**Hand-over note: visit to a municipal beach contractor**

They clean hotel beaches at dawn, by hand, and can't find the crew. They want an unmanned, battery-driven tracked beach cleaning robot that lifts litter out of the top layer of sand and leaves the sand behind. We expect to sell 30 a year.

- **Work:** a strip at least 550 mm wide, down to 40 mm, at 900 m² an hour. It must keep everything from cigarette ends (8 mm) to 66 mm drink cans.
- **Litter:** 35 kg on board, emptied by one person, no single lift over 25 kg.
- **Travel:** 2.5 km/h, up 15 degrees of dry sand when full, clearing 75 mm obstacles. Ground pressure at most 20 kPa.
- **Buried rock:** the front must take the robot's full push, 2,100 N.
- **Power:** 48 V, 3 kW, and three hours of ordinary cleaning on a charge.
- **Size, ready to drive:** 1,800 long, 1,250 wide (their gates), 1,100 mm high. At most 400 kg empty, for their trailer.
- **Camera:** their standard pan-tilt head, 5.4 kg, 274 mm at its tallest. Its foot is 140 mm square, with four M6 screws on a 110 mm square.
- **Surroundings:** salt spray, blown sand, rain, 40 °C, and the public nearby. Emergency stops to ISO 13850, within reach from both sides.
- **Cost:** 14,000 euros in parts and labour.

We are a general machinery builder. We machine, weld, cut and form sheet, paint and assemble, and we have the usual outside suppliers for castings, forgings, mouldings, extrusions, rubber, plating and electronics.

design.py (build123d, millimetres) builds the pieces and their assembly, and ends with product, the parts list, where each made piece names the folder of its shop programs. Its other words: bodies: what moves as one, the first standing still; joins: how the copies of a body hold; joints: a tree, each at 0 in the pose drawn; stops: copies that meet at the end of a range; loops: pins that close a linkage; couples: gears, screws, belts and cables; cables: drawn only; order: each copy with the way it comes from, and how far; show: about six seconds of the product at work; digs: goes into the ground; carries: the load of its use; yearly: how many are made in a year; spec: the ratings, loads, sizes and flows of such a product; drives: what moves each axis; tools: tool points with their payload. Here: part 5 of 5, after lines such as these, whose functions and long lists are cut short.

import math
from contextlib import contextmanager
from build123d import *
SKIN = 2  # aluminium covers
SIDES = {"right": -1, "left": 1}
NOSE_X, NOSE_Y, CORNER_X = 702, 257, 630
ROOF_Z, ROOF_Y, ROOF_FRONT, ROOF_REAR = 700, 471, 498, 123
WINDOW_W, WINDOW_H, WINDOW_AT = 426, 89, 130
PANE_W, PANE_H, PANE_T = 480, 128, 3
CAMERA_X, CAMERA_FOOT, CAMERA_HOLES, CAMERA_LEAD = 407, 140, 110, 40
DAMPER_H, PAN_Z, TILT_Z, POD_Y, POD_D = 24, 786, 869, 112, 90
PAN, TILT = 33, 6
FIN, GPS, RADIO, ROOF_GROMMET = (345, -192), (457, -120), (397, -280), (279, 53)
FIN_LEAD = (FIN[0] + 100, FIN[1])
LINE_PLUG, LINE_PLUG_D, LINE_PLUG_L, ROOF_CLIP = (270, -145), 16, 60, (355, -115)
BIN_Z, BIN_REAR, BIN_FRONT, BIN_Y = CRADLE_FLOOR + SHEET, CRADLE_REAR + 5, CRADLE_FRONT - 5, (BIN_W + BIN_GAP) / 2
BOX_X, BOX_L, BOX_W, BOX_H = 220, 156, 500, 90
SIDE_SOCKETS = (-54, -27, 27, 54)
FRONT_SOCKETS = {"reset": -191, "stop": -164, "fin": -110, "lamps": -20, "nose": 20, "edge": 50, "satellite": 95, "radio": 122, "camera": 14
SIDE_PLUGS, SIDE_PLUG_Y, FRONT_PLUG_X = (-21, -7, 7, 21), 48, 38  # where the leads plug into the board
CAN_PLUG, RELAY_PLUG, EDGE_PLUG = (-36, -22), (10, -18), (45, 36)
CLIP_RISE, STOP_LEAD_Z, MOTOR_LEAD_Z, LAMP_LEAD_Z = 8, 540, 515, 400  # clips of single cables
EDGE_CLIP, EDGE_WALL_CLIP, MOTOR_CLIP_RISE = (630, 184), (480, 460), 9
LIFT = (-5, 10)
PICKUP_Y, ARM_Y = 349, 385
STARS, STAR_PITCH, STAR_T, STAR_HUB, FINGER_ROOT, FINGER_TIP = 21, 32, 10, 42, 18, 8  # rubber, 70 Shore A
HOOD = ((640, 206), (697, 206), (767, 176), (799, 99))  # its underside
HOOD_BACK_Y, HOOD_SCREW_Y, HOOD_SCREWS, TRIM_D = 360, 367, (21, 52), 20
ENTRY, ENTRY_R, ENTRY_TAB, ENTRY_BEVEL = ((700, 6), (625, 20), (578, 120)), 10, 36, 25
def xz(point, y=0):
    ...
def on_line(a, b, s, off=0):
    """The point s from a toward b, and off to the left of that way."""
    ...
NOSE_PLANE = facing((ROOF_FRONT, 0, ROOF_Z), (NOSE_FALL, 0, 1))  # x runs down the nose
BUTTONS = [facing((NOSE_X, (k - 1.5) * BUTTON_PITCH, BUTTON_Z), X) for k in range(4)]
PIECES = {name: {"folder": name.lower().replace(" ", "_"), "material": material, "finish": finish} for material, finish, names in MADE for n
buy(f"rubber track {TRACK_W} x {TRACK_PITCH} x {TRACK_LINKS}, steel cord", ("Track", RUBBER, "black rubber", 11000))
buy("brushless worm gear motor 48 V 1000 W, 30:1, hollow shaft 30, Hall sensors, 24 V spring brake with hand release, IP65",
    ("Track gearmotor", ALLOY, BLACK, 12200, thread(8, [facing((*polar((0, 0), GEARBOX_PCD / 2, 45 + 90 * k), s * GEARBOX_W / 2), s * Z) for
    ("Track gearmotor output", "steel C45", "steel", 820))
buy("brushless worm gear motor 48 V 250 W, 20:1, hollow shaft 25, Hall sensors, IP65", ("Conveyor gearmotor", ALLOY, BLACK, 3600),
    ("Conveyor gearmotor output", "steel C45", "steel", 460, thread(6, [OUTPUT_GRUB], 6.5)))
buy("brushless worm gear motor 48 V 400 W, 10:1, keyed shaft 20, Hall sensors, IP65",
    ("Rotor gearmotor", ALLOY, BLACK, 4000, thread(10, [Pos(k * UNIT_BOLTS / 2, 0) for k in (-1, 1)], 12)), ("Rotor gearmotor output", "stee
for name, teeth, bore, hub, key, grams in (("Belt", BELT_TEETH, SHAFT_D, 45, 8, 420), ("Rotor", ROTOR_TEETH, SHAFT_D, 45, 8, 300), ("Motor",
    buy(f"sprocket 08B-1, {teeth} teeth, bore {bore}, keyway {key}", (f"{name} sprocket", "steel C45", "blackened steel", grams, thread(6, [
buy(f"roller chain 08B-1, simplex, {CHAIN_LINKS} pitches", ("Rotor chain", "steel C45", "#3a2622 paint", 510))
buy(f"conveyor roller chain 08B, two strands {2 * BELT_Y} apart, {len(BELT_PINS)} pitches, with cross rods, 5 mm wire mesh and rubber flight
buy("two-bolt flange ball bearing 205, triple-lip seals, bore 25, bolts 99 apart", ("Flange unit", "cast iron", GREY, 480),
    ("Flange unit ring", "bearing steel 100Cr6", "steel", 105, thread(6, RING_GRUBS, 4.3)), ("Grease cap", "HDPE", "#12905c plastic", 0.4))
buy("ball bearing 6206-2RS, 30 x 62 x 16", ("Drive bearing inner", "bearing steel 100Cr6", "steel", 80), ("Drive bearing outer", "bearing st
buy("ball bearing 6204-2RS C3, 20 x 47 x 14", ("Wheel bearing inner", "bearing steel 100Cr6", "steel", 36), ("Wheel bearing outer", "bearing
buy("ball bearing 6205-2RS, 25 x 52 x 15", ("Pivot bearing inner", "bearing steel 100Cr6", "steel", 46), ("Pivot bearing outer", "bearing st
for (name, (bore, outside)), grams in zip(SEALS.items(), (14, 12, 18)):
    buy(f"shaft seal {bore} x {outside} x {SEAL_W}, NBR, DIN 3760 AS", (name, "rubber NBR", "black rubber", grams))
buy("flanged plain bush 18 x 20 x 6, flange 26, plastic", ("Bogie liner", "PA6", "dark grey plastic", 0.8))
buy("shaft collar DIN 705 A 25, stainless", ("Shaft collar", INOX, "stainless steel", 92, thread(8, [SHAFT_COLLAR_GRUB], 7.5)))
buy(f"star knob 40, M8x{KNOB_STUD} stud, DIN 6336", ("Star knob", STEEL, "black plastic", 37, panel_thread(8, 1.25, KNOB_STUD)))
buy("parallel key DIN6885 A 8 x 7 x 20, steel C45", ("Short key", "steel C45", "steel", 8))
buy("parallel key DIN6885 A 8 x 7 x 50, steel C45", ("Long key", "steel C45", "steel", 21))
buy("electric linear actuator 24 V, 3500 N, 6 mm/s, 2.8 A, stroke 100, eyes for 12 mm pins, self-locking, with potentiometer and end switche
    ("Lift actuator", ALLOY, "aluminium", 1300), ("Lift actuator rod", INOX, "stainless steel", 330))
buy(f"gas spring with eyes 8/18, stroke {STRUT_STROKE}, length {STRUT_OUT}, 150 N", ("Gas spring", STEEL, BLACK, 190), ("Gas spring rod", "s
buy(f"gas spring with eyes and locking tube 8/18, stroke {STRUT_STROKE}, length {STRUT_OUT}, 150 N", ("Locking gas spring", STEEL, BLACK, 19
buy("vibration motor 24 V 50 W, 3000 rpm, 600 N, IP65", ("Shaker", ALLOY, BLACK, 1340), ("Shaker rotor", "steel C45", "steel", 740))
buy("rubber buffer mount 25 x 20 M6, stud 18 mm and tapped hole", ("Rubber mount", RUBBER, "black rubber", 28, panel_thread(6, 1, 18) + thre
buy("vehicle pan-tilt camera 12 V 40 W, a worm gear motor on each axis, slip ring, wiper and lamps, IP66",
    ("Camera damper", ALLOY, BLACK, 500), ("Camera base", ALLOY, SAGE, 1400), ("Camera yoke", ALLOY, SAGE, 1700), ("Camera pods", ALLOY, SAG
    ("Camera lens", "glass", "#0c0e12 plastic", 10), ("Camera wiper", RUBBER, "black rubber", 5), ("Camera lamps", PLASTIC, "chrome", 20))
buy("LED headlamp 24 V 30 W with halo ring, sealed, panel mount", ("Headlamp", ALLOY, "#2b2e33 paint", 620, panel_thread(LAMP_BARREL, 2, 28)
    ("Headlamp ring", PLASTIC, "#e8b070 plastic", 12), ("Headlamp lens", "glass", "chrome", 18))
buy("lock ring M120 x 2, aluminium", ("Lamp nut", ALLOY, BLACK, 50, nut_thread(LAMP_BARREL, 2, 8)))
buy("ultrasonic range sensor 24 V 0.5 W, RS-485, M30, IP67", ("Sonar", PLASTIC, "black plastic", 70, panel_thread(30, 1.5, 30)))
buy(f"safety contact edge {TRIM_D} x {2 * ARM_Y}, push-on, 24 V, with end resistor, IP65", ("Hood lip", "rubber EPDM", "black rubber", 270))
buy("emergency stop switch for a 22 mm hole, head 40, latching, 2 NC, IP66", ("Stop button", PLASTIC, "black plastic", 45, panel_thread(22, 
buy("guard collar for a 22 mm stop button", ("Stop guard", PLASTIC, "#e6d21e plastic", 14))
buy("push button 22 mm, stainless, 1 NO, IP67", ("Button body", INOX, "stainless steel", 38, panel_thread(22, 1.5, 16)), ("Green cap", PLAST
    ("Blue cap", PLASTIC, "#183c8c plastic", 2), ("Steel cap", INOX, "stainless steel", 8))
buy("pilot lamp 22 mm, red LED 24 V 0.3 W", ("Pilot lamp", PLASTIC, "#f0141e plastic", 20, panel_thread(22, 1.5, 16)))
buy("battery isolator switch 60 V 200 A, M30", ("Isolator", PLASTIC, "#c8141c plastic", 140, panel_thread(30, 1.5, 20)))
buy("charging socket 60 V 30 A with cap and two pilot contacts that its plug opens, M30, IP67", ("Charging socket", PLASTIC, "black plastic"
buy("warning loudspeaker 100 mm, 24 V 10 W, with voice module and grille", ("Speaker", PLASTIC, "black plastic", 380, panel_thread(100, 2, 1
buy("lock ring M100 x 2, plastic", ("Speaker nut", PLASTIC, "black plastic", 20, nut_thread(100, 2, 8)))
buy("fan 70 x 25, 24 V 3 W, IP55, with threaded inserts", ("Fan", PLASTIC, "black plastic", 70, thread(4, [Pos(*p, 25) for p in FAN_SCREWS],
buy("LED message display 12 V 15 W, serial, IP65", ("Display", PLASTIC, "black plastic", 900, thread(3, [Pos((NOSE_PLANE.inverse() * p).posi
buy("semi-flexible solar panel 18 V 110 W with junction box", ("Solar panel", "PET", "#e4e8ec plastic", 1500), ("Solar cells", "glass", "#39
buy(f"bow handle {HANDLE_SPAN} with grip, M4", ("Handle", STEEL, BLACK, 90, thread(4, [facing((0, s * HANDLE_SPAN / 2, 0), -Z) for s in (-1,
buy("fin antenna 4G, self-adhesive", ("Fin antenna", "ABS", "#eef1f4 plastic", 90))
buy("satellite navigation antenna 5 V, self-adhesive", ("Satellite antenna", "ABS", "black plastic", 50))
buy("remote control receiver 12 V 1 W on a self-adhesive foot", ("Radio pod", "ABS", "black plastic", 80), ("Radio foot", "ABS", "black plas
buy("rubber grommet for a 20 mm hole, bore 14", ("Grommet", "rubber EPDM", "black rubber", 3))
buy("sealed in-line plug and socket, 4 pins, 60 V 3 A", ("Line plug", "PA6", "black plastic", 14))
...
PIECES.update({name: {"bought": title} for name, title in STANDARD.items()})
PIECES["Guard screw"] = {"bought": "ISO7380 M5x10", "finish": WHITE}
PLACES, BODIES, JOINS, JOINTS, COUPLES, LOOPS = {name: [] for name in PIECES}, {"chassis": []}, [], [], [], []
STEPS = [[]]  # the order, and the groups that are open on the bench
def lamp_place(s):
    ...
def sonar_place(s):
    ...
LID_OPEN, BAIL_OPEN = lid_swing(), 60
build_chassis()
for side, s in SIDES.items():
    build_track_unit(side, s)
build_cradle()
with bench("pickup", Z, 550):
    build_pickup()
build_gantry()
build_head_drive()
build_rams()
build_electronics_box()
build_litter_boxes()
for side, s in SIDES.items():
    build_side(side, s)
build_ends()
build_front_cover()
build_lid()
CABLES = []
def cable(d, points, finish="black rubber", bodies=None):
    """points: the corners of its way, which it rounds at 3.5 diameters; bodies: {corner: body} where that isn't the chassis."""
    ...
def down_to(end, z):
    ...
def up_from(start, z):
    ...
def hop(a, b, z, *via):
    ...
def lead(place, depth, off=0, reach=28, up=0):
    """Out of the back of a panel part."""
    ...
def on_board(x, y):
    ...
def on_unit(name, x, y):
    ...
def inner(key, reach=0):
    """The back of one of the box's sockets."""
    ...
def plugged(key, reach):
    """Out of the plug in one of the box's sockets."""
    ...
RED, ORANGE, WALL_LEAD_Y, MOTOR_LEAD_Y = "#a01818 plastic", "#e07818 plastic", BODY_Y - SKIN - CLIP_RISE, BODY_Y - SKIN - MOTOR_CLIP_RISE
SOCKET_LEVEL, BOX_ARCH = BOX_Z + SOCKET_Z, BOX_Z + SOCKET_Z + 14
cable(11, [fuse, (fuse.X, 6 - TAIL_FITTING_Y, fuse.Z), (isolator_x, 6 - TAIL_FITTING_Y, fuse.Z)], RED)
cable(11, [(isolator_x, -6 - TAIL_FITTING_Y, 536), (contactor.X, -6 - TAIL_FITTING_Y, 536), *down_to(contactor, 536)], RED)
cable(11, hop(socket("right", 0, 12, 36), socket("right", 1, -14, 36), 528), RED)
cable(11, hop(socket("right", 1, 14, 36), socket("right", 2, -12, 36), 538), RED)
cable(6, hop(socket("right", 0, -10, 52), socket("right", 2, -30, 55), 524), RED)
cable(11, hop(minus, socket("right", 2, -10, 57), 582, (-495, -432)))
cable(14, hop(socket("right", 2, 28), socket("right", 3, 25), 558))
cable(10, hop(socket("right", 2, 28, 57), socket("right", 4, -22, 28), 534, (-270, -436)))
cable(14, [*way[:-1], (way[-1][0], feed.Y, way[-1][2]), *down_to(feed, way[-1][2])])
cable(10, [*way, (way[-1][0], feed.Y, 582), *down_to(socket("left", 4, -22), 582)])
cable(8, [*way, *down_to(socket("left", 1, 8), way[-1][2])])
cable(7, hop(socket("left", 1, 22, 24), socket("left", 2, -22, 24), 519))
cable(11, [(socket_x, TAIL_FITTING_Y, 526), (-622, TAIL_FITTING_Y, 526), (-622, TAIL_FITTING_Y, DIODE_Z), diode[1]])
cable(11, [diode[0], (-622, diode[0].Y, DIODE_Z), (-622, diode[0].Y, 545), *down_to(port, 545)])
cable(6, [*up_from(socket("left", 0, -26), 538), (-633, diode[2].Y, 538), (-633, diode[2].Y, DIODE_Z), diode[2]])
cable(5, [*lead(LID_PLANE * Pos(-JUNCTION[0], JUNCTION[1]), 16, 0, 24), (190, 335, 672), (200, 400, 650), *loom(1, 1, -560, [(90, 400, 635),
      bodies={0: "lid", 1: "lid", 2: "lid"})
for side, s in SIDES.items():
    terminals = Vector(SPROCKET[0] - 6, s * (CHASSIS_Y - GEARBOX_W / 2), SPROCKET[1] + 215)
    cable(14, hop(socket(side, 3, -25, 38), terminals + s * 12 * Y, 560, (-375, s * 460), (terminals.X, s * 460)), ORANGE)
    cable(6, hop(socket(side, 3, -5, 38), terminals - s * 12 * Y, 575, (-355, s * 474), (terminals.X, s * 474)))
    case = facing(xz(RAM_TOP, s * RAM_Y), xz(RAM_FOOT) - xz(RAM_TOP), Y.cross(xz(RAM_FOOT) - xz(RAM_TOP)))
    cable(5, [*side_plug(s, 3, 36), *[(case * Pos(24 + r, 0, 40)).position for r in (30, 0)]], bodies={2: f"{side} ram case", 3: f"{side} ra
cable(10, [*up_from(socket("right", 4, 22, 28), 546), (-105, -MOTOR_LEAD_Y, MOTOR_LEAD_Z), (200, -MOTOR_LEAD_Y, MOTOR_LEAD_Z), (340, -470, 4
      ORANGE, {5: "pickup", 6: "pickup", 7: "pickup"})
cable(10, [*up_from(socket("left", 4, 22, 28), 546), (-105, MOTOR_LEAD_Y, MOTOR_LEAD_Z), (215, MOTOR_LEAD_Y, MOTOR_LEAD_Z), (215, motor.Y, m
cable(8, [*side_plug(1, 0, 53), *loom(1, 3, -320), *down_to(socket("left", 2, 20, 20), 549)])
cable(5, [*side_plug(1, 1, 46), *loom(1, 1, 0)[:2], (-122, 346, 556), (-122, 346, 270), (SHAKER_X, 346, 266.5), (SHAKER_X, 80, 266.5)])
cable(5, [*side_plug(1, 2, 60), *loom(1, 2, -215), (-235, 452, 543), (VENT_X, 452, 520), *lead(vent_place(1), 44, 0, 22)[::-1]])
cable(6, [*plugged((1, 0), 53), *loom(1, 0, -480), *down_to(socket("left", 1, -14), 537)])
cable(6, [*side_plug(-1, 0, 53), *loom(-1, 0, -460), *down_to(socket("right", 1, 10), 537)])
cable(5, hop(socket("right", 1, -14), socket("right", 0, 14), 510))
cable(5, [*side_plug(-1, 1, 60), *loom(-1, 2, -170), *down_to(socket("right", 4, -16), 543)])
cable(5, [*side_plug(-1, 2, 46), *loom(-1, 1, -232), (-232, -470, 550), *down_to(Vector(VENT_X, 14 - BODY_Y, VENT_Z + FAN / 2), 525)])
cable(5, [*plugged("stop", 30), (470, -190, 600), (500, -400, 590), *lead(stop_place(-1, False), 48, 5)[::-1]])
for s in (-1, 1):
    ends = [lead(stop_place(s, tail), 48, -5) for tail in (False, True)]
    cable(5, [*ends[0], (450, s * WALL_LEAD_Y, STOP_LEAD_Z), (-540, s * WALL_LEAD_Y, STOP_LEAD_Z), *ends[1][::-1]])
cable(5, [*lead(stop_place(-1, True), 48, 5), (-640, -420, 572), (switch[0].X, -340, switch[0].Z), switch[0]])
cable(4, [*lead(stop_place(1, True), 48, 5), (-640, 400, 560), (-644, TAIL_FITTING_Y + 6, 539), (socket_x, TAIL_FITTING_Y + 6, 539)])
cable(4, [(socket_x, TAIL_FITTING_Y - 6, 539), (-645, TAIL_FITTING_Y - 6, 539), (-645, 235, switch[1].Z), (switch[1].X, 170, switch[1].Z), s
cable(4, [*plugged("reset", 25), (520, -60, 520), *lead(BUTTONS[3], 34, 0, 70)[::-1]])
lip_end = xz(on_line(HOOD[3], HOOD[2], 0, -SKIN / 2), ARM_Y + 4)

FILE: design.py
cable(8, [lip_end, xz(HOOD[2], ARM_Y + 4), xz(on_line(*HOOD[1:3], HOOD_SCREWS[1]), ARM_Y + 4), (665, ARM_Y + CLIP_RISE, EDGE_CLIP[1]), (590, ARM_Y + CLIP_RISE, EDGE_CLIP[1]), (520, 400, 290),
          (440, 430, 390), *[(EDGE_WALL_CLIP[0], WALL_LEAD_Y, EDGE_WALL_CLIP[1] + k * 35) for k in (-1, 1)], (510, 380, 570), (470, FRONT_SOCKETS["edge"], 570), *plugged("edge", 45)[::-1]], bodies={k: "pickup" for k in range(6)})

# Nose and roof
cable(5, [*plugged("fin", 40), *down_to(Vector(*FIN_LEAD, ROOF_Z), SOCKET_LEVEL)])
cable(5, [*plugged("lamps", 25), (500, -20, 540), (590, -200, 480), *lead(lamp_place(-1), 58, 12)[::-1]])
halves = [[*lead(lamp_place(s), 58, -12), (615, s * 270, 410), (NOSE_X - SKIN - CLIP_RISE, s * 170, LAMP_LEAD_Z)] for s in (-1, 1)]
cable(5, halves[0] + halves[1][::-1])
row = [(sonar_place(-1), 40), (BUTTONS[0], 38), *[(p, 34) for p in BUTTONS[1:3]], (sonar_place(1), 40)]
cable(5, [*plugged("nose", 25), (520, 20, 540), *lead(*row[3], 0, 60)[::-1]])
for k, (a, b) in enumerate(zip(row, row[1:])):
    cable(4, [*lead(*a, 6 - 12 * (k % 2)), *lead(*b, 6 - 12 * (k % 2))[::-1]])
cable(5, [*plugged("display", 70), *lead(NOSE_PLANE * Pos(WINDOW_AT, FRONT_SOCKETS["display"]), SKIN + PANE_T + 20)[::-1]])
cable(7, [*plugged("camera", 99), *down_to(Vector(CAMERA_X + CAMERA_LEAD, 0, ROOF_Z + DAMPER_H), SOCKET_LEVEL)])
line_plug = [(LINE_PLUG[0], LINE_PLUG[1] + s * LINE_PLUG_L / 2, ROOF_Z + LINE_PLUG_D / 2) for s in (-1, 1)]
cable(4.5, [(RADIO[0] - 52, RADIO[1], ROOF_Z + 30), (315, RADIO[1], ROOF_Z + 30), (LINE_PLUG[0], -215, line_plug[0][2]), line_plug[0]])
for key, off, way in (("satellite", 2.5, [(GPS[0] - 24, GPS[1], ROOF_Z + 4), *[(ROOF_CLIP[0] + k * 25, ROOF_CLIP[1], ROOF_Z + CLIP_RISE) for k in (1, -1)], (290, -10, ROOF_Z + 3)]),
                      ("radio", -2.5, [line_plug[1], (LINE_PLUG[0], -90, line_plug[1][2]), (272, -10, ROOF_Z + 3)])):
    x, y = ROOF_GROMMET[0] + off, ROOF_GROMMET[1]
    cable(4.5, [*way, (x, y, ROOF_Z + 30), (x, y - off, ROOF_Z - 20), (368, FRONT_SOCKETS[key], ROOF_Z - 20), *plugged(key, 20)[::-1]])

# Inside the box
for s in (-1, 1):
    for k, (x, plug) in enumerate(zip(SIDE_SOCKETS, SIDE_PLUGS)):
        start = on_unit("Safety relay", -1, -170) if (s, k) == (-1, 0) else on_board(plug, s * SIDE_PLUG_Y)
        arch = [*up_from(start, BOX_ARCH), (BOX_X + x, s * 195, BOX_ARCH)] if (s, k) != (-1, 0) else up_from(start, SOCKET_LEVEL)
        cable(6 if (s, k) == (1, 0) else 5, [*arch, inner((s, x), 12), inner((s, x))])
for key, end in (("reset", "Safety relay"), ("stop", "Safety relay"), ("fin", "Router"), *[(key, "Navigation computer") for key in ("satellite", "radio", "camera", "display")]):
    cable(5, [inner(key), *down_to(on_unit(end, 1, FRONT_SOCKETS[key]), SOCKET_LEVEL)])
for key, end in (("lamps", on_board(FRONT_PLUG_X, FRONT_SOCKETS["lamps"])), ("nose", on_board(FRONT_PLUG_X, FRONT_SOCKETS["nose"])), ("edge", on_board(*EDGE_PLUG))):
    cable(4, [inner(key), *down_to(end, SOCKET_LEVEL)])
cable(5, [inner((1, 0)), inner((1, 0), 20), *down_to(on_unit("Navigation computer", -1, 172), SOCKET_LEVEL)])
cable(4, hop(on_board(SIDE_PLUGS[0], -SIDE_PLUG_Y), on_unit("Safety relay", -1, -160), SOCKET_LEVEL - 8, (BOX_X - 38, -110)))
cable(5, hop(on_board(*RELAY_PLUG), on_unit("Safety relay", 0.7, -178), SOCKET_LEVEL, (BOX_X + 14, -44)))
cable(4, hop(on_board(*CAN_PLUG), on_unit("Navigation computer", -1, 125), SOCKET_LEVEL, (BOX_X - 44, 80)))
cable(4, hop(on_unit("Router", -1, -100), on_unit("Navigation computer", -1, 100), SOCKET_LEVEL, (BOX_X - 28, -60), (BOX_X - 28, 60)))

product = {
    "name": "Tracked beach cleaning robot",
    "yearly": 30,
    "pieces": PIECES,
    "bodies": BODIES,
    "joins": JOINS,
    "joints": JOINTS,
    "loops": LOOPS,
    "couples": COUPLES,
    "stops": [{"joint": "lid", "at": 0, "between": ["Lid ledge-2", "Lid gasket-2"]}, {"joint": "lid", "at": LID_OPEN, "between": ["Gas spring-1", "Gas spring rod-1"]}],
    "drives": [
        *[{"joint": f"{side} track", "by": [f"Track gearmotor-{k}", f"Track gearmotor output-{k}"], "rated": 70, "peak": 140, "speed": 600, "brake": True} for k, side in enumerate(SIDES, 1)],
        # Each ram gives 3500 N on a lever of 360 mm. The rams' screws and the camera's worms have no brake, but lock themselves
        *[{"joint": "lift", "by": [f"Lift actuator-{k}", f"Lift actuator rod-{k}"], "rated": 1260, "peak": 1260, "speed": 0.9, "brake": True} for k in (1, 2)],
        {"joint": "conveyor", "by": ["Conveyor gearmotor-1", "Conveyor gearmotor output-1"], "rated": 12, "peak": 24, "speed": 900},
        {"joint": "rotor drive", "by": ["Rotor gearmotor-1", "Rotor gearmotor output-1"], "rated": 10.5, "peak": 21, "speed": 1800},
        {"joint": "shaker", "by": ["Shaker-1", "Shaker rotor-1"], "rated": 0.16, "peak": 0.4, "speed": 18000},
        {"joint": "pan", "by": ["Camera base-1", "Camera yoke-1"], "rated": 6, "peak": 9, "speed": 4.8, "brake": True},
        {"joint": "tilt", "by": ["Camera yoke-1", "Camera pods-1"], "rated": 4, "peak": 6, "speed": 4.8, "brake": True},
    ],
    "tools": [{"on": f"Litter box-{k}", "at": [(BIN_REAR + BIN_FRONT) / 2, s * BIN_Y, BIN_Z + 90], "payload_kg": 17.5} for k, s in ((1, -1), (2, 1))],
    "carries": [{"on": ["Litter box-1", "Litter box-2"], "newtons": 350}],
    "digs": ["Entry plate-1", "Skid-1", "Pickup rail-1", "Pickup rail-2", "Sieve belt-1", "Right arm-1", "Left arm-1", *[f"Finger star-{k + 1}" for k in range(STARS)]],
    "cables": CABLES,
    "order": STEPS[0],
    "show": [
        {"move": {"lift": LIFT[1], "pan": -60, "tilt": 15}, "seconds": 1.2},
        {"move": {"lift": 0, "pan": -PAN, "tilt": -15}, "seconds": 1.2},
        {"move": {"right track": 720, "left track": 720, "rotor drive": 1660, "conveyor": 720, "shaker": 3600}, "seconds": 2.8, "steady": True},
        {"move": {"lift": LIFT[1], "pan": 0, "tilt": 0}, "seconds": 1},
    ],
    "spec": {"size": [1550, 1100, 930], "grams": 315000, "volts": 48, "watts": 3000, "run_hours": 3,
             "loads": [{"on": "Entry plate-1", "newtons": 2100, "way": [-1, 0, 0], "at": list(xz(ENTRY[0]))}]},
}
